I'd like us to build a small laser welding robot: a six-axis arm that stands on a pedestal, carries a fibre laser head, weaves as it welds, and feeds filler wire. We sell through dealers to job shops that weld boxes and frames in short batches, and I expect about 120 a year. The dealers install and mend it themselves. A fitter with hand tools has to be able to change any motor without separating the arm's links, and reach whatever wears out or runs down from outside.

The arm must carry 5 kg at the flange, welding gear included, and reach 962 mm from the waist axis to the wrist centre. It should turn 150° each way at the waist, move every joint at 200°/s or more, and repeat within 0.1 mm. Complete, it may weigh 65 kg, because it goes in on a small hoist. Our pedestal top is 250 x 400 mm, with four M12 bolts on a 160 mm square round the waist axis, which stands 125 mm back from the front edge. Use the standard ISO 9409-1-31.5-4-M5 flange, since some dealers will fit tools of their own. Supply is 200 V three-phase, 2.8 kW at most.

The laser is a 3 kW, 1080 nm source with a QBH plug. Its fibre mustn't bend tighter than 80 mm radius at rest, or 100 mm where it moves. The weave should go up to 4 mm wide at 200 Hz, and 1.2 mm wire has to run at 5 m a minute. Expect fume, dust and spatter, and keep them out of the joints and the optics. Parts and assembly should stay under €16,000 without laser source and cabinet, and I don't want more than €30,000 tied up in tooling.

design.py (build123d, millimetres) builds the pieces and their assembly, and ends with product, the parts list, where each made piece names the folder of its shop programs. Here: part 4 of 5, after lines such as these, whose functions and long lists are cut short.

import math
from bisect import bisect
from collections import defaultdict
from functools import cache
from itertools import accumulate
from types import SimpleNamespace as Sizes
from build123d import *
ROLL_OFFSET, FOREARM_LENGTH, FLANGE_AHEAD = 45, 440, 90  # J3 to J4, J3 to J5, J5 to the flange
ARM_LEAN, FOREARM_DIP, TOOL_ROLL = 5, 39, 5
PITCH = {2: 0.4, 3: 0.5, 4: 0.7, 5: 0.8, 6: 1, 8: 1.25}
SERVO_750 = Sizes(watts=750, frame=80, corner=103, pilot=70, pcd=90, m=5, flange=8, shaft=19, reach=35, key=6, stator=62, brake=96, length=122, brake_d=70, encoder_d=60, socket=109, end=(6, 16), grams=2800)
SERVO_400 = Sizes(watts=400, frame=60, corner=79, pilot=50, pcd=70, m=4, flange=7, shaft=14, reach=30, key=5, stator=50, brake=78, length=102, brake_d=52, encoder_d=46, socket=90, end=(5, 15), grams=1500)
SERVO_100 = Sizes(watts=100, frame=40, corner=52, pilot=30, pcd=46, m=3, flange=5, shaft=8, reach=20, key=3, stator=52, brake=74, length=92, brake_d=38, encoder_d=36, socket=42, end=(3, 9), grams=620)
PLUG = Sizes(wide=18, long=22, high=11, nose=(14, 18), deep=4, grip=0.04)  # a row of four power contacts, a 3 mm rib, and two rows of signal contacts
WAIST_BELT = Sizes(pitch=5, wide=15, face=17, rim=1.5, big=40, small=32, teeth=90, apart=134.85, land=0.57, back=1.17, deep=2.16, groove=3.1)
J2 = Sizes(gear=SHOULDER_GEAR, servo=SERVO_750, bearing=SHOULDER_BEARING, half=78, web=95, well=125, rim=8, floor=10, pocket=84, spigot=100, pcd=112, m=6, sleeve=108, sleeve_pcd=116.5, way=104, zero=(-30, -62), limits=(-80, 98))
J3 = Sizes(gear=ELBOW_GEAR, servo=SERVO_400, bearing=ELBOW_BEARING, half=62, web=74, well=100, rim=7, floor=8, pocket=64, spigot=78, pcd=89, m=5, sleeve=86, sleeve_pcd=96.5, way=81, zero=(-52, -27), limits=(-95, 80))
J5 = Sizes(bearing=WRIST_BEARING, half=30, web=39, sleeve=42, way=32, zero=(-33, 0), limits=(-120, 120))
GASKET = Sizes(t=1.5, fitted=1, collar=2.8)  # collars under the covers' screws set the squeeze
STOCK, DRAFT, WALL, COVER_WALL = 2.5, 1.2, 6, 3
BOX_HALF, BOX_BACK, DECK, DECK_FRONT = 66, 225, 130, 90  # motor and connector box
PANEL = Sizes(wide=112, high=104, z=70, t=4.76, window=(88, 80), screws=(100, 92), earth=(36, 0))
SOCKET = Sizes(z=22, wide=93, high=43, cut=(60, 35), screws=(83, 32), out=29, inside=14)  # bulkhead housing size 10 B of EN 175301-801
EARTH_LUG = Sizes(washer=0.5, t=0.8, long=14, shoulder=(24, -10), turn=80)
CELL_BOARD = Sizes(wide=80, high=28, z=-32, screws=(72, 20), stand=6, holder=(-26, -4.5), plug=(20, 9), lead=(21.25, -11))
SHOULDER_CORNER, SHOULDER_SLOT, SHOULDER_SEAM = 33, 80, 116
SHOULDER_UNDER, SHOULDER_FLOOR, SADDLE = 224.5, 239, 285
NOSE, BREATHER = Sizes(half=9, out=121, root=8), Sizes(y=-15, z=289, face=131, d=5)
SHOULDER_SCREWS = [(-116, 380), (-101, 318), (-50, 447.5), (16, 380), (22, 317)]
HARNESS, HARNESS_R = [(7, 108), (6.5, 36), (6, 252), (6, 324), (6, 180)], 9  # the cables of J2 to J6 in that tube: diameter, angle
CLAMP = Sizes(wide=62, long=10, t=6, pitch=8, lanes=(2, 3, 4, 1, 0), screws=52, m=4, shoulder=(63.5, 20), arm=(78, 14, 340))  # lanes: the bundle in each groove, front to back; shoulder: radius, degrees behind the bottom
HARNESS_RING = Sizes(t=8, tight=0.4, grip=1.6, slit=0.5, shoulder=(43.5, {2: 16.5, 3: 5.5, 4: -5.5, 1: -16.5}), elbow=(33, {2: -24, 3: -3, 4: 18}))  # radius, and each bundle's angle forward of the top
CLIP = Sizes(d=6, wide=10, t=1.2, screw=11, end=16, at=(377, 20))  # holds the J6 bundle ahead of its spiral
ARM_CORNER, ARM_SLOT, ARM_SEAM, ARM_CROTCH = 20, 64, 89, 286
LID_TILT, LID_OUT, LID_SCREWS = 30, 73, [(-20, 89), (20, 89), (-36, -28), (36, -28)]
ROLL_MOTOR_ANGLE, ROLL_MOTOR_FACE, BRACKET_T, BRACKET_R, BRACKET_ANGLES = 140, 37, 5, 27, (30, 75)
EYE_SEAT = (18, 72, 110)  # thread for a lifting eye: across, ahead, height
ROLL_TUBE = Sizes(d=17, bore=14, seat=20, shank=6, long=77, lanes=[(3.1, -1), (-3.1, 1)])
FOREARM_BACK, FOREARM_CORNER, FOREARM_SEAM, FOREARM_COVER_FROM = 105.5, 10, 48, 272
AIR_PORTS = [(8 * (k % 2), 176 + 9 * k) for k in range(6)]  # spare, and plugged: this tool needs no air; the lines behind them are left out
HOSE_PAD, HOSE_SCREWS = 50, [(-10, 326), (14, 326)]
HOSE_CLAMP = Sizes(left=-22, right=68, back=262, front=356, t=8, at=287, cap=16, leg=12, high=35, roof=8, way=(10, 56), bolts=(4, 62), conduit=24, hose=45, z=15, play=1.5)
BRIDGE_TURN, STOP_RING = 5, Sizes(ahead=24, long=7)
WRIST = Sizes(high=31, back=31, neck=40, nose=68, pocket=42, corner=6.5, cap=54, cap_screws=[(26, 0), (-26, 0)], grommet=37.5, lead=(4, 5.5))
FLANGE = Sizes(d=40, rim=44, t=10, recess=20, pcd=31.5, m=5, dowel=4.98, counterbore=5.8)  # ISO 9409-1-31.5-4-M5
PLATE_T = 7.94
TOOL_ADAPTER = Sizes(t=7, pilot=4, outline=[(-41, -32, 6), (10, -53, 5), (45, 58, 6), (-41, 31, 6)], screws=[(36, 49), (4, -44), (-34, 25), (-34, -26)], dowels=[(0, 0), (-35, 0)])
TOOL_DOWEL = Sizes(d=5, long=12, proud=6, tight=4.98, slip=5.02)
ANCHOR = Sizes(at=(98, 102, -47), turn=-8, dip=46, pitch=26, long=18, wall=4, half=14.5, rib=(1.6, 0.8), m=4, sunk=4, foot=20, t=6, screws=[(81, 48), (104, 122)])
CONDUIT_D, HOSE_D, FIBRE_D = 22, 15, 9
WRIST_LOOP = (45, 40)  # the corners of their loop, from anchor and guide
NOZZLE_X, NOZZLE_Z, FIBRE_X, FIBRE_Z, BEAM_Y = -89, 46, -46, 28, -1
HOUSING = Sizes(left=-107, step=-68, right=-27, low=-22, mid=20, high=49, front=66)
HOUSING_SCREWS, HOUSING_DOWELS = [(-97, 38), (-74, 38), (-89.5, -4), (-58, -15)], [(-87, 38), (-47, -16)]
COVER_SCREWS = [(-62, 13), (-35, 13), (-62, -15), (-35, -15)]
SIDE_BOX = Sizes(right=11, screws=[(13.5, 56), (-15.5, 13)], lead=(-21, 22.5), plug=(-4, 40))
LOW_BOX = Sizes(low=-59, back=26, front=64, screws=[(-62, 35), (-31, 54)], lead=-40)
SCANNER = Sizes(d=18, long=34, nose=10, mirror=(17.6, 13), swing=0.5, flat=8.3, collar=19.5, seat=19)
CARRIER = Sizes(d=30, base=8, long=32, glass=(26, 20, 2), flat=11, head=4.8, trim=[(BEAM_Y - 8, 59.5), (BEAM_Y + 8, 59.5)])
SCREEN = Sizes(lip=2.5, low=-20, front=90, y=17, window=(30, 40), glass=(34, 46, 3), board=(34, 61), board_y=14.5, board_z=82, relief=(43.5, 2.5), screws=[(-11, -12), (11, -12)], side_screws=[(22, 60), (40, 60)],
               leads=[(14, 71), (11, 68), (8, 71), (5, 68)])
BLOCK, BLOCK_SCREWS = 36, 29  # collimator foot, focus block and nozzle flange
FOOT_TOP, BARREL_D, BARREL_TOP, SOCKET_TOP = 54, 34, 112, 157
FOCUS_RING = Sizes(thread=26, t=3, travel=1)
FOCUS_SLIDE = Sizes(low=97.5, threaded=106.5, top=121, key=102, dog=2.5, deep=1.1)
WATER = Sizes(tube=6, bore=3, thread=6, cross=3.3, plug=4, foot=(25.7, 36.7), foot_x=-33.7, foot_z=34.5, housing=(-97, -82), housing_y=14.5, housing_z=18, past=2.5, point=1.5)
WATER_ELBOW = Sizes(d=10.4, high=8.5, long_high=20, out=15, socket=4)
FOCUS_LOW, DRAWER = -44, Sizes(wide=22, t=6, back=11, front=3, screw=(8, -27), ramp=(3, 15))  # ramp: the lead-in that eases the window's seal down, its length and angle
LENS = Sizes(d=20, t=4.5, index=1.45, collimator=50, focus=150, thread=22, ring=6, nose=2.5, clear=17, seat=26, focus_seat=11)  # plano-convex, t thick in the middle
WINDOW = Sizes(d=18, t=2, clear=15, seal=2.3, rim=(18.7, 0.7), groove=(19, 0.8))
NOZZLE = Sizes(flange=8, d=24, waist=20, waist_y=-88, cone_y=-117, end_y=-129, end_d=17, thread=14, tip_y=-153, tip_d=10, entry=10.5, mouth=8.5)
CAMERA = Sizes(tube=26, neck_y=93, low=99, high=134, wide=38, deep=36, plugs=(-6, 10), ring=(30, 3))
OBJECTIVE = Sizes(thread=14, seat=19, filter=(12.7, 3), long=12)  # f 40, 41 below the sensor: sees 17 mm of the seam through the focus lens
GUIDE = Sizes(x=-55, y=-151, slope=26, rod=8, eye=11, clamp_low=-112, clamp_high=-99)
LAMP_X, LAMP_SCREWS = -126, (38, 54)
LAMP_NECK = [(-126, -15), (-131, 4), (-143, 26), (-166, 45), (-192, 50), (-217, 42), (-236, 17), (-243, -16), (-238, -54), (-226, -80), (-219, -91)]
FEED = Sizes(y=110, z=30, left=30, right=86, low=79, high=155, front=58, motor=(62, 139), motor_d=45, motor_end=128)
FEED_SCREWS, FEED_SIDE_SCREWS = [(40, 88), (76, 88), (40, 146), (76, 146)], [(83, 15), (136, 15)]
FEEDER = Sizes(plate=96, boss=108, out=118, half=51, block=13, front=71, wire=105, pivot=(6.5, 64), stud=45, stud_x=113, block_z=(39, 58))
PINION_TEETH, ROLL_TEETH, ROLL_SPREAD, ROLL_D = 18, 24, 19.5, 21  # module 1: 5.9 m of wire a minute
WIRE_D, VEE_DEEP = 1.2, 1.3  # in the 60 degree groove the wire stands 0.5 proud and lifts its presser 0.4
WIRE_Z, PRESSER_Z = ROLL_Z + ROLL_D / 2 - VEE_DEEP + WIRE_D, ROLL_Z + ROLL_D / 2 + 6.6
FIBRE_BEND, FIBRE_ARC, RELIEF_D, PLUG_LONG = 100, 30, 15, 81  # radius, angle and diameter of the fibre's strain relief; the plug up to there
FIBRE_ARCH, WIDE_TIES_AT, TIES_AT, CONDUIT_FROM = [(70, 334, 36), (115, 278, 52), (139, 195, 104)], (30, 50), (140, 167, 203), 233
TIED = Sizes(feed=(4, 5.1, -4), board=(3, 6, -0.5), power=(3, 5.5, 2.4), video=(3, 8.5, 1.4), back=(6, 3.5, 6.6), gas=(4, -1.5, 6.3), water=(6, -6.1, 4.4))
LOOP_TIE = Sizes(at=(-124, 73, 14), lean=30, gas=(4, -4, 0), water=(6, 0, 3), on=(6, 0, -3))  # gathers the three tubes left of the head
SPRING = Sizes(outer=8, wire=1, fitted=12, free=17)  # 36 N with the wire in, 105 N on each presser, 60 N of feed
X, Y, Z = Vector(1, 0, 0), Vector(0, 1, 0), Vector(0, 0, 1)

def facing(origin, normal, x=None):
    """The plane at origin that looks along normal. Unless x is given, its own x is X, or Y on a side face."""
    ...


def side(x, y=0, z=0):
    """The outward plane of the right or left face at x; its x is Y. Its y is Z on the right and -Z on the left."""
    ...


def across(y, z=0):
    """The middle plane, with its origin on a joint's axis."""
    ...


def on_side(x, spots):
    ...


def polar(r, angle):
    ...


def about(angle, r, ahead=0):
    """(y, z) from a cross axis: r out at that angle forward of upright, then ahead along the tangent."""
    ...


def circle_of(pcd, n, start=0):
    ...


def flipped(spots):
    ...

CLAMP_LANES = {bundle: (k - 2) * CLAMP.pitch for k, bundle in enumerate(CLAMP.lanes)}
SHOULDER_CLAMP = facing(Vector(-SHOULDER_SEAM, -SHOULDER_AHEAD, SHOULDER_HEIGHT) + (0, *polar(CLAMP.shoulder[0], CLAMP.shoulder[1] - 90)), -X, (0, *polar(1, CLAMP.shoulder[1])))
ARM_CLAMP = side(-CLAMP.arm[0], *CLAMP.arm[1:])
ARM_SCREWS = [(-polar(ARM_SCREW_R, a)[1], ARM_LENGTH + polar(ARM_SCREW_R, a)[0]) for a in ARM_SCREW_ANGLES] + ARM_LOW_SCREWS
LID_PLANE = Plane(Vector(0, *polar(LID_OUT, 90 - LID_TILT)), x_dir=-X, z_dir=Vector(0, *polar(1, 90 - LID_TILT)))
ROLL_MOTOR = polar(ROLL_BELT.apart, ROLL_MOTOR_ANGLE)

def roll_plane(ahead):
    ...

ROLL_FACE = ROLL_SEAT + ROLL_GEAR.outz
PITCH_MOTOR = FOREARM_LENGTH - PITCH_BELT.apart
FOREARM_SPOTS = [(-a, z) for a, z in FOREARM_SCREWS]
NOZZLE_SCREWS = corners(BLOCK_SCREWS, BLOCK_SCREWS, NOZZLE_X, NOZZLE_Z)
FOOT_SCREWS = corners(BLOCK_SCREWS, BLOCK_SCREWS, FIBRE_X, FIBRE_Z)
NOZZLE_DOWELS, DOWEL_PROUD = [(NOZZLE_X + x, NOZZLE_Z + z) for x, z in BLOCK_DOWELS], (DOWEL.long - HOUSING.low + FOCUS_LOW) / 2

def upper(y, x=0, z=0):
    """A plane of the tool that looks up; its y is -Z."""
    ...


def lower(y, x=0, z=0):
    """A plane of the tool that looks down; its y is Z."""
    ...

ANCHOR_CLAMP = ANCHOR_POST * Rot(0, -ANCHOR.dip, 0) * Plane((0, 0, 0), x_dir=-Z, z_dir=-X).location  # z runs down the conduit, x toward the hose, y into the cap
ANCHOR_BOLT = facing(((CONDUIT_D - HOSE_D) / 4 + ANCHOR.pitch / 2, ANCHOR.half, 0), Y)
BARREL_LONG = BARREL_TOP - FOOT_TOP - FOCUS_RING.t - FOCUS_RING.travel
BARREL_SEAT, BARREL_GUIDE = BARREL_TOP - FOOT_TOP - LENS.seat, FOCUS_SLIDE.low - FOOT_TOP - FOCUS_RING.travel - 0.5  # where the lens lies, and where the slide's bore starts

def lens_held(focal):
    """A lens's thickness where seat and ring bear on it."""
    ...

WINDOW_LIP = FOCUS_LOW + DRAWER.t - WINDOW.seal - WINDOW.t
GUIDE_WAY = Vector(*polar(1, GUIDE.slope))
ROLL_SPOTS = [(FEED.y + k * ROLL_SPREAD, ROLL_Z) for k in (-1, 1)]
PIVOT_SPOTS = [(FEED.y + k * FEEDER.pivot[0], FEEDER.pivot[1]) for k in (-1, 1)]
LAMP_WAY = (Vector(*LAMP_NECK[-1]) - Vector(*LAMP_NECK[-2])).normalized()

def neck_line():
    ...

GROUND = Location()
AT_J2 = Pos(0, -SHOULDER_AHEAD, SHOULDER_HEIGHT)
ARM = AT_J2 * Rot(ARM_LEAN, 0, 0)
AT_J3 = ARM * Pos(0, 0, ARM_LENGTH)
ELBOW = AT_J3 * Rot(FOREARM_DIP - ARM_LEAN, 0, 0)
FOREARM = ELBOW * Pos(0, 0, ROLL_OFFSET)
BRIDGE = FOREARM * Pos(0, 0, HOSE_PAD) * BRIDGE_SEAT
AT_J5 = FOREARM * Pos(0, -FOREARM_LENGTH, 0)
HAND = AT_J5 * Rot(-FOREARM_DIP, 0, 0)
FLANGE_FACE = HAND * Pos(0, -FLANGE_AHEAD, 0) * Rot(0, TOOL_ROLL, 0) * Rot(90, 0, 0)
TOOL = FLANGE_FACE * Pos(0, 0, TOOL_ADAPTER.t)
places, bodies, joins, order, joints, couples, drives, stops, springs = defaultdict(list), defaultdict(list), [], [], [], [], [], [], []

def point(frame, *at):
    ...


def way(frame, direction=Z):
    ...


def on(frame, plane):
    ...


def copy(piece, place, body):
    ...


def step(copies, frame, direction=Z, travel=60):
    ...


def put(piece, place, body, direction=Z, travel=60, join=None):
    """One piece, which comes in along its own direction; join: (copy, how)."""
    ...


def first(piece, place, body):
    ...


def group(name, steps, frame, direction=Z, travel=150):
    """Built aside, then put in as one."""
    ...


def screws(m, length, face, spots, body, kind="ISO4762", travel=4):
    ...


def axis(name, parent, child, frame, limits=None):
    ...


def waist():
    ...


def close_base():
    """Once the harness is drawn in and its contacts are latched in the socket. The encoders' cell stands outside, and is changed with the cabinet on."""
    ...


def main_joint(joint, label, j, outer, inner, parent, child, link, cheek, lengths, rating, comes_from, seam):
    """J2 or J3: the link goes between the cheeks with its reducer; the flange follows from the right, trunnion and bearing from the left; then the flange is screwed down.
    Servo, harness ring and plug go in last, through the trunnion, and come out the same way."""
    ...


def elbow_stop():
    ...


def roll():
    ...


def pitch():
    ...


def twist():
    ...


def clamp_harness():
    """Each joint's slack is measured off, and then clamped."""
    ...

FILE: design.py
def covers():
    steps = []
    for name, frame, body, seam, spots, m in (("shoulder", GROUND, "shoulder", SHOULDER_SEAM, SHOULDER_SCREWS, 3), ("arm", ARM, "lower arm", ARM_SEAM, ARM_SCREWS, 4)):
        for hand, k, x in (("Right", 1, seam), ("Left", -1, -seam - GASKET.t)):
            steps += [put(f"{name.capitalize()} gasket", on(frame, Plane.YZ.offset(x)), body, Z * k), put(f"{hand} {name} cover", frame, body, X * k), screws(m, 10, on(frame, side(k * (seam + 4))), on_side(k, spots), body)]
    for frame in (FOREARM, FOREARM * Rot(0, 180, 0)):
        steps += [put("Forearm gasket", on(frame, side(FOREARM_SEAM)), "forearm"), put("Forearm cover", frame, "forearm", X), screws(3, 10, on(frame, side(FOREARM_SEAM + 4)), FOREARM_SPOTS, "forearm")]
    steps.append(put("Breather", on(GROUND, side(BREATHER.face, BREATHER.y, BREATHER.z)), "shoulder", Z, 15, ("Right shoulder cover-1", "press")))
    c, pad = HOSE_CLAMP, FOREARM * Pos(0, 0, HOSE_PAD)
    return steps + [put("Elbow gasket", on(ELBOW, LID_PLANE), "elbow"), put("Elbow lid", ELBOW, "elbow", LID_PLANE.z_dir, 80), screws(3, 10, on(ELBOW, LID_PLANE.offset(3)), LID_SCREWS, "elbow"),
                    screws(6, 10, ELBOW * Pos(EYE_SEAT[0], -EYE_SEAT[1], EYE_SEAT[2]), [(0, 0)], "elbow", "ISO7380"),
                    screws(5, 5, FOREARM * Pos(0, 0, 48.5), [(x, -a) for x, a in AIR_PORTS], "forearm", "ISO4026"),
                    put("Hose bracket", pad, "forearm"), screws(6, 20, pad * Pos(0, 0, c.t), [(x, -a) for x, a in HOSE_SCREWS], "forearm", "ISO7380"),
                    put("Hose clamp insert", BRIDGE, "forearm"), put("Hose bridge", BRIDGE, "forearm"), screws(5, 50, BRIDGE * Pos(0, 0, c.high + c.roof), [(x, 0) for x in c.bolts], "forearm"),
                    put("Conduit stop ring", stop_ring_place(), "forearm", -Z, 15)]


def set_screw(m, length, tip, direction):
    return screws(m, length, on(TOOL, facing(Vector(tip) + direction * length, direction)), [(0, 0)], "tool", "ISO4026")


def lead_grommet(plane, seat_):
    return put("Lead grommet", on(TOOL, plane), "tool", Z, 10, (seat_, "press"))

def welding_head():
    h, s, n, c, w = HOUSING, SCREEN, NOZZLE, CAMERA, WATER
    up, down = lambda y, x, z: on(TOOL, upper(y, x, z)), lambda y, x=0, z=0: on(TOOL, lower(y, x, z))
    carrier = TOOL * Pos(NOZZLE_X, BEAM_Y, h.front) * Rot(0, 0, 45)
    mirror_steps = [first("Mirror carrier", carrier, "tool"), put("Dichroic mirror", carrier * Pos(0, CARRIER.glass[2] / 2, NOZZLE_Z - h.front), "tool", -Y, 20, ("Mirror carrier-1", "glue"))]
    steps = [first("Mirror housing", TOOL, "tool"), group("fixed mirror", mirror_steps, TOOL), *(set_screw(3, 6, (NOZZLE_X - CARRIER.flat, y, z), -X) for y, z in CARRIER.trim)]
    for name, frame in (("scanner 1", on(TOOL, side(1)) * Pos(BEAM_Y, FIBRE_Z, FIBRE_X - 1) * Rot(0, 0, -45)), ("scanner 2", down(BEAM_Y, FIBRE_X, NOZZLE_Z) * Rot(0, 0, 135))):
        parts = [copy("Scanner case", frame, "tool"), copy("Scanner mirror", frame, name)]
        axis(name, "tool", name, frame, (-SCANNER.swing, SCANNER.swing))
        drives.append({"joint": name, "by": parts, "rated": 0.01, "peak": 0.04, "speed": 3000, "brake": False})
        steps.append(step(parts, frame))
    steps += [set_screw(4, 8, (h.right - 5, BEAM_Y - SCANNER.flat, FIBRE_Z), -Y), set_screw(4, 8, (FIBRE_X, h.low + 6, NOZZLE_Z + SCANNER.flat), Z),
              put("Bore plug", on(TOOL, facing((h.right, BEAM_Y, NOZZLE_Z), X)), "tool", Z, 10), put("Cover O-ring", TOOL * Pos(FIBRE_X, BEAM_Y, h.front), "tool", Z, 10),
              put("Water plug", on(TOOL, side(h.left + 0.2, w.housing_y, w.housing_z)), "tool", Z, 8),
              *(put(piece, down(h.low, x, w.housing_z) * Rot(0, 0, 90), "tool", Z, 10) for piece, x in zip(("Water elbow", "Long water elbow"), w.housing))]
    board = on(TOOL, facing((NOZZLE_X, s.board_y, s.board_z), -Z, -X))
    screen = [first("Screen housing", TOOL, "tool"), put("Touchscreen", TOOL * Pos(NOZZLE_X, s.y, s.front - 2 - s.glass[2] / 2), "tool", -Z, 30, ("Screen housing-1", "glue")), put("Wobble board", board, "tool"),
              screws(2, 5, board * Pos(0, -s.board_y, 1.6), s.screws, "tool"), put("Screen grommet", TOOL, "tool", -Z, 20, ("Screen housing-1", "press"))]
    steps += [group("screen", screen, TOOL), screws(3, 8, on(TOOL, side(h.left - s.lip)), on_side(-1, s.side_screws), "tool", "ISO7380")]
    foot_side = FIBRE_X + BLOCK / 2 + 1
    foot = [first("Collimator foot", TOOL, "tool"), put("Water plug", down(h.mid + 0.2, w.foot_x, w.foot_z), "tool", Z, 8), put("Collimator O-ring", down(h.mid, FIBRE_X, FIBRE_Z), "tool", Z, 10)]
    foot += [put("Water elbow", on(TOOL, facing((foot_side, y, w.foot_z), X)) * Rot(0, 0, turn), "tool", Z, 10) for y, turn in zip(w.foot, (0, -90))]
    lens, filter_ = up(FOOT_TOP + BARREL_SEAT + lens_held(LENS.collimator), FIBRE_X, FIBRE_Z), up(h.high + OBJECTIVE.seat, NOZZLE_X, NOZZLE_Z)
    socket = [first("Focus slide", up(FOCUS_SLIDE.low, FIBRE_X, FIBRE_Z), "tool"), put("Focus ring", up(FOOT_TOP + BARREL_LONG, FIBRE_X, FIBRE_Z), "tool", Z, 15), put("Fibre socket", up(BARREL_TOP, FIBRE_X, FIBRE_Z), "tool", Z, 15)]
    steps += [group("collimator foot", foot, TOOL, Y), screws(3, 25, up(h.mid + 19, 0, 0), flipped(FOOT_SCREWS), "tool"), put("Collimator barrel", up(FOOT_TOP, FIBRE_X, FIBRE_Z), "tool"),
              put("Collimator lens", lens * Rot(180, 0, 0), "tool", -Z), put("Lens ring", lens, "tool"), group("fibre socket", socket, TOOL, Y, 40),
              put("Dog screw", on(TOOL, facing((FIBRE_X, FOCUS_SLIDE.key, FIBRE_Z - FOCUS_RING.thread / 2 + FOCUS_SLIDE.deep), -Z)), "tool", Z, 10),
              put("Camera tube", up(h.high, NOZZLE_X, NOZZLE_Z), "tool"), put("Camera filter", filter_, "tool"), put("Camera objective", filter_ * Pos(0, 0, OBJECTIVE.filter[1]), "tool"),
              put("Camera lock ring", up(c.low - c.ring[1], NOZZLE_X, NOZZLE_Z), "tool"), put("Camera", up(c.low, NOZZLE_X, NOZZLE_Z), "tool"),
              put("Video plug", up(c.high, NOZZLE_X + c.plugs[0], NOZZLE_Z), "tool", Z, 12, ("Camera-1", "press")), put("Power plug", up(c.high, NOZZLE_X + c.plugs[1], NOZZLE_Z), "tool", Z, 12, ("Camera-1", "press"))]
    lens, window = up(h.low - LENS.focus_seat, NOZZLE_X, NOZZLE_Z), up(WINDOW_LIP, NOZZLE_X, NOZZLE_Z)
    focus = [first("Focus block", TOOL, "tool"), put("Focus lens", lens, "tool"), put("Lens ring", lens * Pos(0, 0, lens_held(LENS.focus)), "tool"), put("Focus O-ring", up(h.low, NOZZLE_X, NOZZLE_Z), "tool", Z, 10),
             *(put("Head dowel", up(FOCUS_LOW - DOWEL_PROUD, x, z), "tool", Z, 35, ("Focus block-1", "press")) for x, z in NOZZLE_DOWELS)]
    drawer = [first("Window drawer", TOOL, "tool"), put("Protective window", window, "tool"), put("Window seal", window * Pos(0, 0, WINDOW.t), "tool", Z, 10, ("Window drawer-1", "snap"))]
    guide = on(TOOL, facing((GUIDE.x, GUIDE.y, NOZZLE_Z), GUIDE_WAY, Z))
    middle, neck = (GUIDE.clamp_low + GUIDE.clamp_high) / 2, TOOL * Pos(0, 0, NOZZLE_Z)
    return steps + [group("focus block", focus, TOOL, -Y), put("Nozzle tube", down(FOCUS_LOW, NOZZLE_X, NOZZLE_Z), "tool"), screws(3, 35, down(FOCUS_LOW - n.flange), NOZZLE_SCREWS, "tool"),
                    put("Nozzle tip", down(n.end_y, NOZZLE_X, NOZZLE_Z), "tool"), group("window drawer", drawer, TOOL),
                    screws(3, 8, TOOL * Pos(NOZZLE_X, 0, NOZZLE_Z + BLOCK / 2 + DRAWER.front), [DRAWER.screw], "tool", "ISO7380"),
                    put("Low scanner box", TOOL, "tool", -Y), screws(3, 25, down(h.low - 19), LOW_BOX.screws, "tool"), lead_grommet(facing((FIBRE_X, LOW_BOX.lead, LOW_BOX.back), -Z), "Low scanner box-1"),
                    put("Guide clamp", TOOL, "tool", -Y, 80), set_screw(4, 10, (NOZZLE_X - n.waist / 2, middle, NOZZLE_Z), -X),
                    put("Guide rod", down(LOW_BOX.low, GUIDE.x, NOZZLE_Z), "tool"), set_screw(4, 5, (GUIDE.x + GUIDE.rod / 2, middle, NOZZLE_Z), X),
                    put("Wire guide", guide, "tool"), screws(3, 5, down(GUIDE.y - 7.9), [(GUIDE.x, NOZZLE_Z)], "tool"), put("Wire tip", guide, "tool", -Z, 6), put("Guide union", guide, "tool", Z, 10),
                    put("Gas valve", on(TOOL, side(NOZZLE_X - BLOCK / 2, FOCUS_LOW - n.flange / 2, NOZZLE_Z)), "tool"), put("Lamp bracket", TOOL, "tool", -X),
                    screws(3, 20, on(TOOL, side(NOZZLE_X - BLOCK / 2 - 15)), on_side(-1, [(-28, z) for z in LAMP_SCREWS]), "tool"), put("Gooseneck", neck, "tool", Y, 12),
                    put("Lamp grommet", down(LAMP_NECK[0][1] - 16, LAMP_X, NOZZLE_Z), "tool", Z, 7, ("Gooseneck-1", "press")),
                    put("Lamp head", on(neck, facing(Vector(*LAMP_NECK[-1]) + LAMP_WAY * 3, LAMP_WAY, Z)), "tool")]


def wire_feeder():
    f, right = FEEDER, lambda x, y=0, z=0: on(TOOL, side(x, y, z))
    shaft = right(FEED.right, FEED.y, FEED.z)
    motor = [copy("Feed motor case", TOOL, "tool"), copy("Feed motor shaft", shaft, "feed"), copy("Feed motor cap", TOOL * Pos(*FEED.motor, FEED.motor_end), "tool")]
    joins.append([motor[2], motor[0], "press"])  # as the motor is sold
    axis("feed", "tool", "feed", shaft)
    drives.append({"joint": "feed", "by": motor[:2], "rated": 1.2, "peak": 3, "speed": 720, "brake": False})
    pinion = right(f.plate + 0.1, FEED.y, FEED.z)
    steps = [{"put": motor}, put("Feeder body", TOOL, "tool", X), screws(4, 16, right(f.plate), FEED_SIDE_SCREWS, "tool"), put("Feed pinion", pinion, "feed"),
             screws(3, 4, on(pinion, side(7.5, 0, 8.6)), [(0, 0)], "feed", "ISO4026")]
    for k, (y, z), pivot, end in zip((-1, 1), ROLL_SPOTS, PIVOT_SPOTS, ("lower", "upper")):
        bearing = math.degrees(math.atan2(z - FEED.z, y - FEED.y))
        roll_ = put("Feed roll", right(f.plate + 0.1, y, z) * Rot(0, 0, bearing * (1 + PINION_TEETH / ROLL_TEETH) + 180 + 180 / ROLL_TEETH), f"{end} roll")
        axis(f"{end} roll", "tool", f"{end} roll", right(f.plate, y, z))
        couples.append({"follows": f"{end} roll", "drive": "feed", "ratio": -PINION_TEETH / ROLL_TEETH, "between": [roll_["put"][0], "Feed pinion-1"]})
        arm, wheel, stud = on(TOOL, facing((f.stud_x, *pivot), X * k, Y * k)), right(f.wire - 2.5, y, PRESSER_Z), TOOL * Pos(f.stud_x, FEED.y + k * f.stud, f.pivot[1] + 2)
        lever = f"{end} pressure arm"
        axis(lever, "tool", lever, arm, (0, 4))
        axis(f"{end} presser", lever, f"{end} presser", wheel)
        arm_steps = [first("Pressure arm", arm, lever), put("Shim ring", wheel * Pos(0, 0, 5), lever, -Z, 10),
                     step([copy("Presser inner ring", wheel, lever), copy("Presser outer ring", wheel, f"{end} presser")], wheel, -Z, 15), screws(4, 12, wheel * Rot(180, 0, 0), [(0, 0)], lever, "ISO7380")]
        spring = put("Pressure spring", stud, "tool")
        stops.append({"joint": lever, "at": 0, "between": [arm_steps[0]["put"][0], "Feeder body-1"]})
        springs.append({"copy": spring["put"][0], "from": ["tool", point(stud, 0, 0, SPRING.fitted)], "to": [lever, point(stud)]})
        steps += [roll_, put("Roll axle", right(f.plate, y, z), "tool"), group(lever, arm_steps, TOOL, X, 50), put("Arm pivot", right(f.boss, *pivot), "tool"),
                  spring, put("Pressure knob", stud * Pos(0, 0, SPRING.fitted), "tool"), put("Liner nipple", on(TOOL, facing((f.wire, FEED.y + k * f.half, WIRE_Z), Y * k)), "tool")]
    return steps


def conduit_anchor():
    """Conduit and hose are laid in before the cap goes on."""
    a, clamp = ANCHOR, TOOL * ANCHOR_CLAMP
    nut = on(clamp * Rot(180, 0, 0), ANCHOR_BOLT.offset(-a.sunk))
    return [put("Anchor bracket", TOOL, "tool", -Z, 15), screws(4, 14, on(TOOL, facing((0, 0, -a.t), -Z)), flipped(a.screws), "tool"), put("Anchor nut", nut, "tool", Z, 8),
            put("Anchor cap", clamp, "tool", Y, 20), screws(a.m, 25, on(clamp, ANCHOR_BOLT.offset(-a.sunk)), [(0, 0)], "tool")]


def cable_ties():
    joins.extend([f"Wide cable tie-{k + 1}", "Fibre plug-1", "tie"] for k in range(len(WIDE_TIES_AT)))
    ties = [*(("Cable tie", along_fibre(s)) for s in TIES_AT), *(("Wide cable tie", along_fibre(s)) for s in WIDE_TIES_AT), ("Narrow cable tie", LOOP_PLANE)]
    return {"put": [copy(piece, on(TOOL, plane), "tool") for piece, plane in ties], "in_place": "tied"}


def tool_dowels(spots, z, seat_):
    """Pressed into a piece whose face is at z."""
    return [put("Tool dowel", TOOL * Pos(*spot, z + TOOL_DOWEL.proud - TOOL_DOWEL.long), "tool", Z, 15, (seat_, "press")) for spot in spots]


def tool():
    h, a, back = HOUSING, TOOL_ADAPTER, on(TOOL, facing((0, 0, 0), -Z))
    head = welding_head() + [put("Side scanner box", TOOL, "tool", X, 40), screws(3, 25, on(TOOL, facing((h.right + 19, 0, 0), X)), SIDE_BOX.screws, "tool"),
                             screws(3, 5, on(TOOL, side(SIDE_BOX.right)), [SIDE_BOX.plug], "tool"), lead_grommet(upper(h.mid, *SIDE_BOX.lead), "Side scanner box-1"),
                             put("Front cover", TOOL, "tool"), screws(3, 10, TOOL * Pos(0, 0, h.front + 4.76), COVER_SCREWS, "tool", "ISO10642")]
    plate = [first("Tool plate", TOOL, "tool"), *tool_dowels(HOUSING_DOWELS, PLATE_T, "Tool plate-1"), group("feeder", wire_feeder(), TOOL), screws(4, 16, back, flipped(FEED_SCREWS), "tool"),
             group("head", head, TOOL), screws(5, 16, back, flipped(HOUSING_SCREWS), "tool")]
    adapter = [first("Tool adapter", FLANGE_FACE, "tool"), *tool_dowels(a.dowels, 0, "Tool adapter-1")]
    return [group("tool adapter", adapter, TOOL), screws(FLANGE.m, 16, TOOL, circle_of(FLANGE.pcd, 4, 45), "tool", "ISO10642"),
            group("tool", plate, TOOL), screws(4, 14, back * Pos(0, 0, a.t), flipped(a.screws), "tool"), *conduit_anchor(),
            put("Fibre plug", on(TOOL, upper(SOCKET_TOP, FIBRE_X, FIBRE_Z)), "tool", Z, 45, ("Fibre socket-1", "press")), cable_ties()]


def lay_out():
    """The ranges are the bare arm's. With the tool on, the controller keeps J5 under 55 degrees up and J4 and J6 to 90 either way. So that the fibre's loop keeps R100,
    it lets J6 turn anticlockwise of upright by 15 degrees from 25 up and fully from 45 down, and not clockwise below 60 down."""
    bodies["base"] = []
    axis("J1", "base", "shoulder", Pos(0, 0, SHOULDER_UNDER), (-170, 170))
    axis("J2", "shoulder", "lower arm", on(AT_J2, across(0)), [a - ARM_LEAN for a in J2.limits])
    axis("J3", "lower arm", "elbow", on(AT_J3, across(0)), [a - FOREARM_DIP + ARM_LEAN for a in J3.limits])
    axis("J4", "elbow", "forearm", on(ELBOW, roll_plane(ROLL_FACE)), (-180, 180))
    axis("J5", "forearm", "wrist", on(AT_J5, across(0)), [a + FOREARM_DIP for a in J5.limits])
    axis("J6", "wrist", "tool", FLANGE_FACE, (-360 + TOOL_ROLL, 360 + TOOL_ROLL))
    steps = waist()
    steps += main_joint("J2", "Shoulder", J2, AT_J2, ARM, "shoulder", "lower arm", "Lower arm", "Shoulder-1", (20, 20, 20, 14), (-100, 167, 400, 267), -Y, SHOULDER_SEAM)
    steps += main_joint("J3", "Elbow", J3, AT_J3, ELBOW, "lower arm", "elbow", "Elbow housing", "Lower arm-1", (16, 16, 16, 14), (-80, 71, 160, 370), Z, ARM_SEAM)
    steps += elbow_stop() + roll() + pitch() + twist() + clamp_harness() + close_base() + covers() + tool()
    order.extend(steps)


def copies(piece, shape):
    return [place * shape for place in places[piece]]


# ================================================================ cables
def cable(d, finish, *legs, widest=4.5):
    """legs: (body, frame, corner, corner, ...). Each corner is rounded as widely as its neighbours allow, to widest diameters."""
    spots = [(body, (frame * Pos(*corner)).position) for body, frame, *rest in legs for corner in rest]
    runs = [b[1] - a[1] for a, b in zip(spots, spots[1:])]
    turns = [0, *(math.tan(math.radians(a.get_angle(b)) / 2) for a, b in zip(runs, runs[1:])), 0]
    room = [run.length / max(a + b, 1e-6) for run, a, b in zip(runs, turns, turns[1:])]
    through = [(*spots[0], runs[0])]
    for k in range(1, len(runs)):
        (body, corner), lead = spots[k], min(room[k - 1], room[k], widest * d) * turns[k]
        through += [(body, corner - runs[k - 1].normalized() * lead, runs[k - 1]), (body, corner + runs[k].normalized() * lead, runs[k])]
    through.append((*spots[-1], runs[-1]))
    kept = [p for k, p in enumerate(through) if k == 0 or (p[1] - through[k - 1][1]).length > 1]
    return {"d": d, "finish": finish, "through": [[body, [round(v, 2) for v in at], [round(v, 4) for v in heading.normalized()]] for body, at, heading in kept]}


def round_j3(x, r, angle):
    """A place beside the J3 servo, by its angle forward of the elbow housing's top."""
    return x, -polar(r, angle)[1], polar(r, angle)[0]


def motor_cables():
    socket, rise, lug = BOX_BACK + PANEL.t - SOCKET.inside, PANEL.z + SOCKET.z, BOX_BACK - EARTH_LUG.washer - 2

    def to_waist(hand, z, angle, r, low):
        """From the socket past the J1 motor and down to the floor: a loop that hangs free and takes J1's twist over 0.4 m."""
        return ("base", GROUND, (hand * 18, socket, z), (hand * 18, socket - 14, z), (hand * 49, 168, z), (hand * 49, 85, z), *[(hand * 58, -10, z)] * (240 < angle < 300),
                (*polar(54, angle), z), (*polar(54, angle), low), (*polar(r, angle), low))

    def clamped(k, *along):
        """Places on a bundle's groove, so far above the middle of a clamp."""
        return [(CLAMP_LANES[k], -s, CLAMP.t) for s in along]

    def to_shoulder(k):
        """Up the waist, out under the left shoulder cover and through the clamp there."""
        hand, z, lane = (-1, 1, -1, 1, -1)[k], rise + (-8, -4, 8, 4, 0)[k], CLAMP_LANES[k] - 12
        return [to_waist(hand, z, HARNESS[k][1], HARNESS_R, 18), ("shoulder", GROUND, (*polar(HARNESS_R, HARNESS[k][1]), (260, 270, 258, 270, 258)[k]), (-82, lane, 262)),
                ("shoulder", SHOULDER_CLAMP.location, *clamped(k, -22, 18))]

    def to_elbow(k):
        """In a slack bow across the J2 servo's end, through the ring in the trunnion, up the column and through the clamp under the left arm cover."""
        r, angles = HARNESS_RING.shoulder
        y, z = about(angles[k], r)
        return [*to_shoulder(k), ("shoulder", AT_J2, (-129, CLAMP_LANES[k] + 2, -8)), ("lower arm", ARM, (-125, y, z), (-58, y, z), (-24, y, 84), (-30, y + 14, 190), (-CLAMP.arm[0] - CLAMP.t, CLAMP_LANES[k] + 14, 284)),
                ("lower arm", ARM * ARM_CLAMP.location, *clamped(k, 16)), ("lower arm", ARM, (-93.5, CLAMP_LANES[k] - 14, 392))]

    def into_elbow(k, *lane):
        """Round the back of the J3 servo in a lane of its own, which winds up with J3, and in through the ring in the trunnion."""
        r, angles = HARNESS_RING.elbow
        return [*to_elbow(k), ("elbow", ELBOW, *(round_j3(-92.5, *p) for p in lane), round_j3(-92, r, angles[k]), round_j3(-56, r, angles[k]))]

    (x5, z5), (x6, z6), earth = *ROLL_TUBE.lanes, Pos(*EARTH_LUG.shoulder, SHOULDER_FLOOR + EARTH_LUG.washer + 2) * Rot(0, 0, EARTH_LUG.turn)
    (d2, d3, d4, d5, d6), edge, top = (d for d, _ in HARNESS), PLUG.wide / 2, SERVO_100.frame / 2 + PLUG.high
    clip = -J5.web - STOCK - CLIP.t - CLIP.d / 2
    plug1 = WAIST_BELT.apart - (SERVO_750.encoder_d + PLUG.high) / 2, DECK - SERVO_750.socket
    plug2, plug3 = (-(s.encoder_d + PLUG.high) / 2 + 1 for s in (SERVO_750, SERVO_400))
    plug4 = ROLL_MOTOR[0] + top - PLUG.high / 2, SERVO_100.socket - ROLL_MOTOR_FACE
    cell_x, cell_z, cell_y = -CELL_BOARD.lead[0], PANEL.z + CELL_BOARD.z + CELL_BOARD.plug[1], BOX_BACK + PANEL.t + CELL_BOARD.stand + 9.6
    return [
        cable(d2, "orange rubber", ("base", GROUND, (-8, socket, rise - 12), (-8, socket - 20, rise - 12), (-50, 168, rise - 24), (-50, *plug1), (-edge, *plug1)), widest=3.6),
        cable(d2, "orange rubber", *to_shoulder(0), ("shoulder", AT_J2, (-124, 30, 4)), ("lower arm", ARM, (-120, 26, 55), (-110, plug2, 52), (-101, plug2, 26), (-101, plug2, edge))),
        cable(d3, "orange rubber", *to_elbow(1), ("elbow", ELBOW, *(round_j3(*p) for p in ((-92.5, 54, -175), (-92.5, 52, -132), (-92, 53, -90), (-85.5, 49, -44), (-85.5, 47, 0))), (-90, plug3, 33), (-90, plug3, edge))),
        cable(d4, "orange rubber", *into_elbow(2, (33, -175), (31, -128), (31.5, -80)), ("elbow", ELBOW, (-38, plug4[1] + 7, 36), (plug4[0], plug4[1] + 4, 38), (plug4[0], plug4[1] + 4, ROLL_OFFSET + ROLL_MOTOR[1] - edge))),
        cable(d5, "orange rubber", *into_elbow(3, (40, -175), (38, -128), (38, -84), (38, -53)), ("elbow", ELBOW, (x5, 0, ROLL_OFFSET + z5)), ("forearm", FOREARM, (x5, -180, z5), (-5, -250, 0), (-5, top - PITCH_MOTOR, 0))),
        cable(d6, "orange rubber", *into_elbow(4, (47, -175), (45, -130), (45.5, -84), (45.5, -35)), ("elbow", ELBOW, (x6, -11.6, ROLL_OFFSET + z6)),
              ("forearm", FOREARM, (x6, -170, z6), (-18, -240, 14), (-18, -309, 14), (-57.5, -309, 14), (-57.5, -345, CLIP.at[1]), *((clip, y - CLIP.at[0], CLIP.at[1]) for y in (12, -12))),
              ("forearm", AT_J5, (-55, 14, 31), (-55, -31, 31), (-54, -31, -33), (-55.5, 7, -36)), ("wrist", HAND, (-55.5, *WRIST.lead), (-top, *WRIST.lead))),  # a spiral under the cover winds up with J5
        *(cable(1.3, finish, ("base", GROUND, *((cell_x + x, y, z) for y, z in ((cell_y, cell_z), (cell_y + 7, cell_z), (cell_y + 7, PANEL.z + CELL_BOARD.lead[1]), (208, PANEL.z + CELL_BOARD.lead[1]), (208, rise - 14), (socket, rise - 14)))))
          for x, finish in ((0.7, "red rubber"), (-0.7, "black rubber"))),
        cable(2.5, "green and yellow rubber", ("base", GROUND, (9.5 - PANEL.earth[0], lug, PANEL.z), (2, lug, PANEL.z), (2, 198, PANEL.z), (2, 198, rise - 5), (2, socket, rise - 5)), widest=3.1),
        cable(2.5, "green and yellow rubber", to_waist(1, rise + 12, 288, 0, 12), ("shoulder", GROUND, (0, 0, 260)), ("shoulder", earth, (22, 0, 18.5), (22, 0, 0), (9.5, 0, 0)), widest=3.1),
    ]


RELIEF_LONG = FIBRE_BEND * math.radians(FIBRE_ARC)
LOOP_PLANE = facing(LOOP_TIE.at, polar(1, 90 - LOOP_TIE.lean), polar(1, -LOOP_TIE.lean))


def centre_line(*legs):
    """The straights and arcs of a cable whose corners are rounded as widely as they can be."""
    through = cable(FIBRE_D, "", *legs, widest=30)["through"]
    ends = [(Vector(a[1]), Vector(a[2]), Vector(b[1])) for a, b in zip(through, through[1:])]
    return Wire([Edge.make_tangent_arc(a, heading, b) if heading.get_angle(b - a) > 0.5 else Edge.make_line(a, b) for a, heading, b in ends])


def wrist_loop(aside, x):
    """The legs of conduit or hose: through the anchor, and on to the middle of the guide."""
    return [("tool", TOOL * ANCHOR_CLAMP, *((aside, 0, s) for s in (-ANCHOR.long / 2, ANCHOR.long / 2, WRIST_LOOP[0]))), ("forearm", BRIDGE, *((x, -s, HOSE_CLAMP.z) for s in (WRIST_LOOP[1], 0)))]


def stop_ring_place():
    loop = centre_line(*wrist_loop(0, HOSE_CLAMP.conduit))
    u = 1 - (HOSE_CLAMP.cap / 2 + 3 + STOP_RING.ahead + STOP_RING.long / 2) / loop.length
    return Plane(loop @ u, z_dir=loop % u).offset(-STOP_RING.long / 2).location


@cache
def fibre_line():
    """In the tool, from the plug through the arch and the conduit to the anchor."""
    start, lean, lead = Vector(FIBRE_X, SOCKET_TOP + PLUG_LONG, FIBRE_Z), Vector(*polar(1, 90 - FIBRE_ARC)), FIBRE_BEND * math.tan(math.radians(FIBRE_ARC / 2))
    relief = [tuple(p) for p in (start, start + Y * lead, start + Y * lead + lean * lead, start + Y * lead + lean * (lead + 39))]
    return centre_line(("tool", GROUND, *relief, *FIBRE_ARCH), ("tool", ANCHOR_CLAMP, (0, 0, -76), (0, 0, -ANCHOR.long / 2)))


def along_fibre(s, inward=0, back=0):
    """The plane across that line, s from the plug; its x is toward the back, and its y away from the inside of the arch."""
    u = s / fibre_line().length
    heading = fibre_line() % u
    plane = Plane(fibre_line() @ u, x_dir=heading * heading.Z - Z, z_dir=heading)
    return plane.shift_origin(plane.from_local_coords((back, -inward)))


def tied_place(strand, core):
    d, *place = strand
    return d, *(v * (1 + (core - FIBRE_D) / 2 / math.hypot(*place)) for v in place)

def dress_pack():
    def following(*keys):
        """Beside the fibre's line; keys: (s, inward, back), between which it eases over."""
        def place(s):
            a, b = next(pair for pair in zip(keys, keys[1:]) if s <= pair[1][0] or pair[1] is keys[-1])
            t = (1 - math.cos(math.pi * (s - a[0]) / (b[0] - a[0]))) / 2
            return along_fibre(s, *(u + (v - u) * t for u, v in zip(a[1:], b[1:]))).origin

        marks = [key[0] for key in keys]
        bends = [s for s in accumulate(edge.length for edge in fibre_line().order_edges()) if marks[0] < s < marks[-1]]
        for s in bends:
            marks += [s] * all(abs(s - mark) > 5 for mark in marks)
        return [["tool", point(TOOL, *place(s)), way(TOOL, (place(s + 0.2) - place(s - 0.2)).normalized())] for s in sorted(marks)]

    def on_tool(d, finish, *corner):
        return cable(d, finish, ("tool", TOOL, *corner), widest=30)

    def lead(d, finish, *corner):
        return cable(d, finish, ("tool", TOOL, *corner), widest=3.3)

    def tied(strand, finish, *corner, hose=None):
        """Through the corners to the strain relief, along the fibre, and into the conduit, or to that place in the hose."""
        (d, *tight), (_, *wide), start = strand, tied_place(strand, RELIEF_D), WIDE_TIES_AT[0] - 2
        free = on_tool(d, finish, *corner, *(tuple(along_fibre(start, *wide).offset(-s).origin) for s in (12, 0)))
        mouth = (CONDUIT_FROM + 6, hose[0], beside + hose[1]) if hose else (CONDUIT_FROM, *(0.85 * v for v in tight))
        return free | {"through": free["through"] + following((start, *wide), (RELIEF_LONG, *wide), *((s, *tight) for s in (RELIEF_LONG + 40, *TIES_AT)), mouth)[1:]}

    def gathered(strand, *along):
        """Places on a tube's way through the tie left of the head."""
        return [tuple(LOOP_PLANE.from_local_coords((*strand[1:], s))) for s in along]

    def to_board(k, *plug, aside=0):
        """From behind the camera tube, forward between it and the collimator, down into the screen housing and on to its plug."""
        x, y, z = NOZZLE_X + SCREEN.leads[k][0] + aside, 56.5 + 3.3 * k, SCREEN.leads[k][1]
        return (aside - 69.5, y, 7), (aside - 69.5, y, 50), (x, y, z), *((NOZZLE_X + u + aside, v, w) for u, v, w in plug)

    def along_arm(d, on_plate, aside, x, over, down, *rings):
        """Beside the feeder, through the anchor, in a loop to the guide on the forearm, over the elbow and down to the floor."""
        loop = cable(d, "", *wrist_loop(aside, x), widest=30)["through"]
        rest = cable(d, "black rubber", ("forearm", BRIDGE, *((x, s, clamp.z) for s in (0, 20))), ("elbow", GROUND, *over), ("base", GROUND, *down), widest=160 / d)
        in_rings = [["forearm", point(place, 0, 0, STOP_RING.long / 2), way(place)] for place in rings]
        return rest | {"through": on_plate + loop[:-1] + in_rings + rest["through"]}

    c, f, w, e, clamp, guide = CAMERA, FEEDER, WATER, WATER_ELBOW, HOSE_CLAMP, Vector(GUIDE.x, GUIDE.y, NOZZLE_Z)
    in_neck, beside, end = [neck_line() @ 1 + LAMP_WAY * 10, *(neck_line() @ (k / 24) for k in range(24, -1, -1))], (CONDUIT_D + HOSE_D) / 2 + 0.2, fibre_line().length - 1
    hose = following((CONDUIT_FROM + 6, 0, beside), (end - 160, 0, beside + 1), (end - 80, 0, beside + 1))
    foot, plug = FIBRE_X + BLOCK / 2 + 1 + e.high, SOCKET_TOP + 14
    (x_in, y_in), (x_out, y_out) = ((x - e.socket, HOUSING.low - high) for x, high in zip(w.housing, (e.high, e.long_high)))
    return [
        # Conduit and hose slide in the guide, so the wrist draws up to 0.25 m from the bight behind the elbow. The bight's weight pulls them back to the stop ring.
        along_arm(CONDUIT_D, following((CONDUIT_FROM, 0, 0), (end, 0, 0))[:-1], 0, clamp.conduit, ((-15, -163, 967), (27, 38, 976)),
                  ((18, 150, 824), (10, 150, 620), (-128, 150, 260), (-178, 150, 90), (-250, 260, 11), (-250, 420, 11)), stop_ring_place()),
        along_arm(HOSE_D, hose, ANCHOR.pitch, clamp.hose, ((5, -166, 972), (47, 40, 976)), ((35, 163, 824), (14, 171, 620), (-128, 171, 260), (-176, 171, 90), (-230, 272, 7.5), (-230, 420, 7.5))),
        {"d": FIBRE_D, "finish": "#b09a2c rubber", "through": following((RELIEF_LONG, 0, 0), (CONDUIT_FROM, 0, 0))},
        on_tool(5, "black rubber", tuple(guide + GUIDE_WAY * 60), tuple(guide + GUIDE_WAY * 68), tuple(guide + GUIDE_WAY * 94), (72, -48, NOZZLE_Z), (f.wire, 12, WIRE_Z), (f.wire, FEED.y - f.half - 23, WIRE_Z), (f.wire, FEED.y - f.half - 14, WIRE_Z)),
        cable(5, "black rubber", ("tool", TOOL, (f.wire, FEED.y + f.half + 14, WIRE_Z), (f.wire, FEED.y + f.half + 23, WIRE_Z), (f.wire, 250, WIRE_Z)), ("elbow", GROUND, (80, -400, 935), (22, -120, 1002), (-8, 20, 998)),
              ("base", GROUND, (-16, 140, 600), (-152, 150, 306), (-295, 150, 10), (-340, 420, 2.5)), widest=40),
        tied(TIED.feed, "black rubber", (FEED.motor[0] - 8, FEED.motor[1] + 25, FEED.motor_end - 7), (30, 163, FEED.motor_end - 7), (-8, 140, 85), (-26, 190, 52)),
        tied(TIED.video, "#1f4a40 rubber", (NOZZLE_X + c.plugs[0], c.high + 35, NOZZLE_Z), (NOZZLE_X + c.plugs[0], c.high + 50, NOZZLE_Z), (-63, 206, 9), (-28, 215, 17)),
        tied(TIED.power, "black rubber", (NOZZLE_X + c.plugs[1], c.high + 19, NOZZLE_Z), (NOZZLE_X + c.plugs[1], c.high + 44, NOZZLE_Z), (-58, 209, 13), (-29, 221, 15)),
        tied(TIED.board, "black rubber", (NOZZLE_X + 14, 40, 71), (NOZZLE_X + 14, 76, 71), (-66, 92, 50), (-68, 150, 30), (-62, 180, 12), (-31, 200, 16)),
        lead(3, "black rubber", (SIDE_BOX.lead[0], BEAM_Y + 7, SIDE_BOX.lead[1]), (SIDE_BOX.lead[0], 42, SIDE_BOX.lead[1]), (-24, 59, 7), *to_board(1, (11, 43, 68), (9, 33.5, 68))),
        lead(3, "black rubber", (FIBRE_X, LOW_BOX.lead, NOZZLE_Z - SCANNER.d / 2), (FIBRE_X, LOW_BOX.lead, 10.5), (-110, LOW_BOX.lead, 10.5), (-110, 63, 10), *to_board(2, (8, 34.5, 71), (-7.5, 33.5, 71))),
        *(lead(1.3, "black rubber", *(tuple(p + Z * (NOZZLE_Z + k)) for p in in_neck), (LAMP_X, -39, NOZZLE_Z + k), (k - 123, -39, 28), (k - 113, -10, 26), (k - 112, 66.4 - k, 15), *to_board(3, (5, 41 - k, 68), (-3, 41 - k, 68), (-5, 41 - k, 72.4), aside=k)) for k in (-0.7, 0.7)),
        tied(TIED.gas, "clear", (LAMP_X, FOCUS_LOW - 4, NOZZLE_Z - 8), (LAMP_X, FOCUS_LOW - 4, NOZZLE_Z - 13), (LAMP_X, FOCUS_LOW - 4, 21), (-170, -22, 14), (-160, 24, 14), *gathered(LOOP_TIE.gas, -22, 18), (-89, 115, 3), (-51, 203, -9), hose=(0, -4)),
        tied(TIED.water, "clear", (x_in, y_in, w.housing_z), (x_in - e.out + e.socket, y_in, w.housing_z), (-132, y_in, w.housing_z), *gathered(LOOP_TIE.water, -22, 18), (-71, 114, 5), (-57, 200, 2), hose=(-3, 0)),
        on_tool(w.tube, "clear", (x_out, y_out, w.housing_z), (x_out - e.out + e.socket, y_out, w.housing_z), (-152, y_out, 15), *gathered(LOOP_TIE.on, -26, 18), (-79, 119, 12), (-75, 197, -10), (FIBRE_X - e.out, 200, FIBRE_Z),
                (FIBRE_X - e.out, plug + 10, FIBRE_Z), (FIBRE_X - e.out, plug, FIBRE_Z)),
        on_tool(w.tube, "clear", (FIBRE_X + e.out, plug, FIBRE_Z), (FIBRE_X + e.out, plug + 10, FIBRE_Z), (FIBRE_X + e.out, 198, FIBRE_Z), (-3, 201, -5), (foot, 80, w.foot_z), (foot, w.foot[1] + e.out, w.foot_z), (foot, w.foot[1] + e.socket, w.foot_z)),
        tied(TIED.back, "clear", (foot, w.foot[0], w.foot_z + e.socket), (foot, w.foot[0], w.foot_z + e.out), (foot, w.foot[0], 68), (-13, 88, 72), (-5, 207, 12), hose=(3, 0)),
        cable(0.3, "#b8742a plastic", ("tool", TOOL, *((NOZZLE_X + x, SCREEN.board_y - 19, SCREEN.board_z + z) for x, z in ((1, -5.8), (1, -8.5), (-17.5, -8.5), (-17.5, 1.3), (-8, 1.3), (-8, 3))))),  # flat, round the board's edge
        on_tool(WIRE_D, "bright steel", tuple(guide - GUIDE_WAY * 24), tuple(guide - GUIDE_WAY * 40)),
    ]


# ================================================================ the list of pieces
def female(d, start, end, pitch=None):
    return {"male": False, "d": d, "pitch": pitch or PITCH[d], "from": list(start), "to": list(end)}


def male(d, start, end, pitch=None):
    return {**female(d, start, end, pitch), "male": True}


def axial(kind, d, z0, z1, pitch=None):
    return kind(d, (0, 0, z0), (0, 0, z1), pitch)


def tapped(spots, m, z0, z1):
    return [female(m, (*p, z0), (*p, z1)) for p in spots]


def bought(name, material, finish, grams, threads=(), **more):
    return {"bought": name, "material": material, "finish": finish, "grams": grams, **({"threads": list(threads)} if threads else {}), **more}
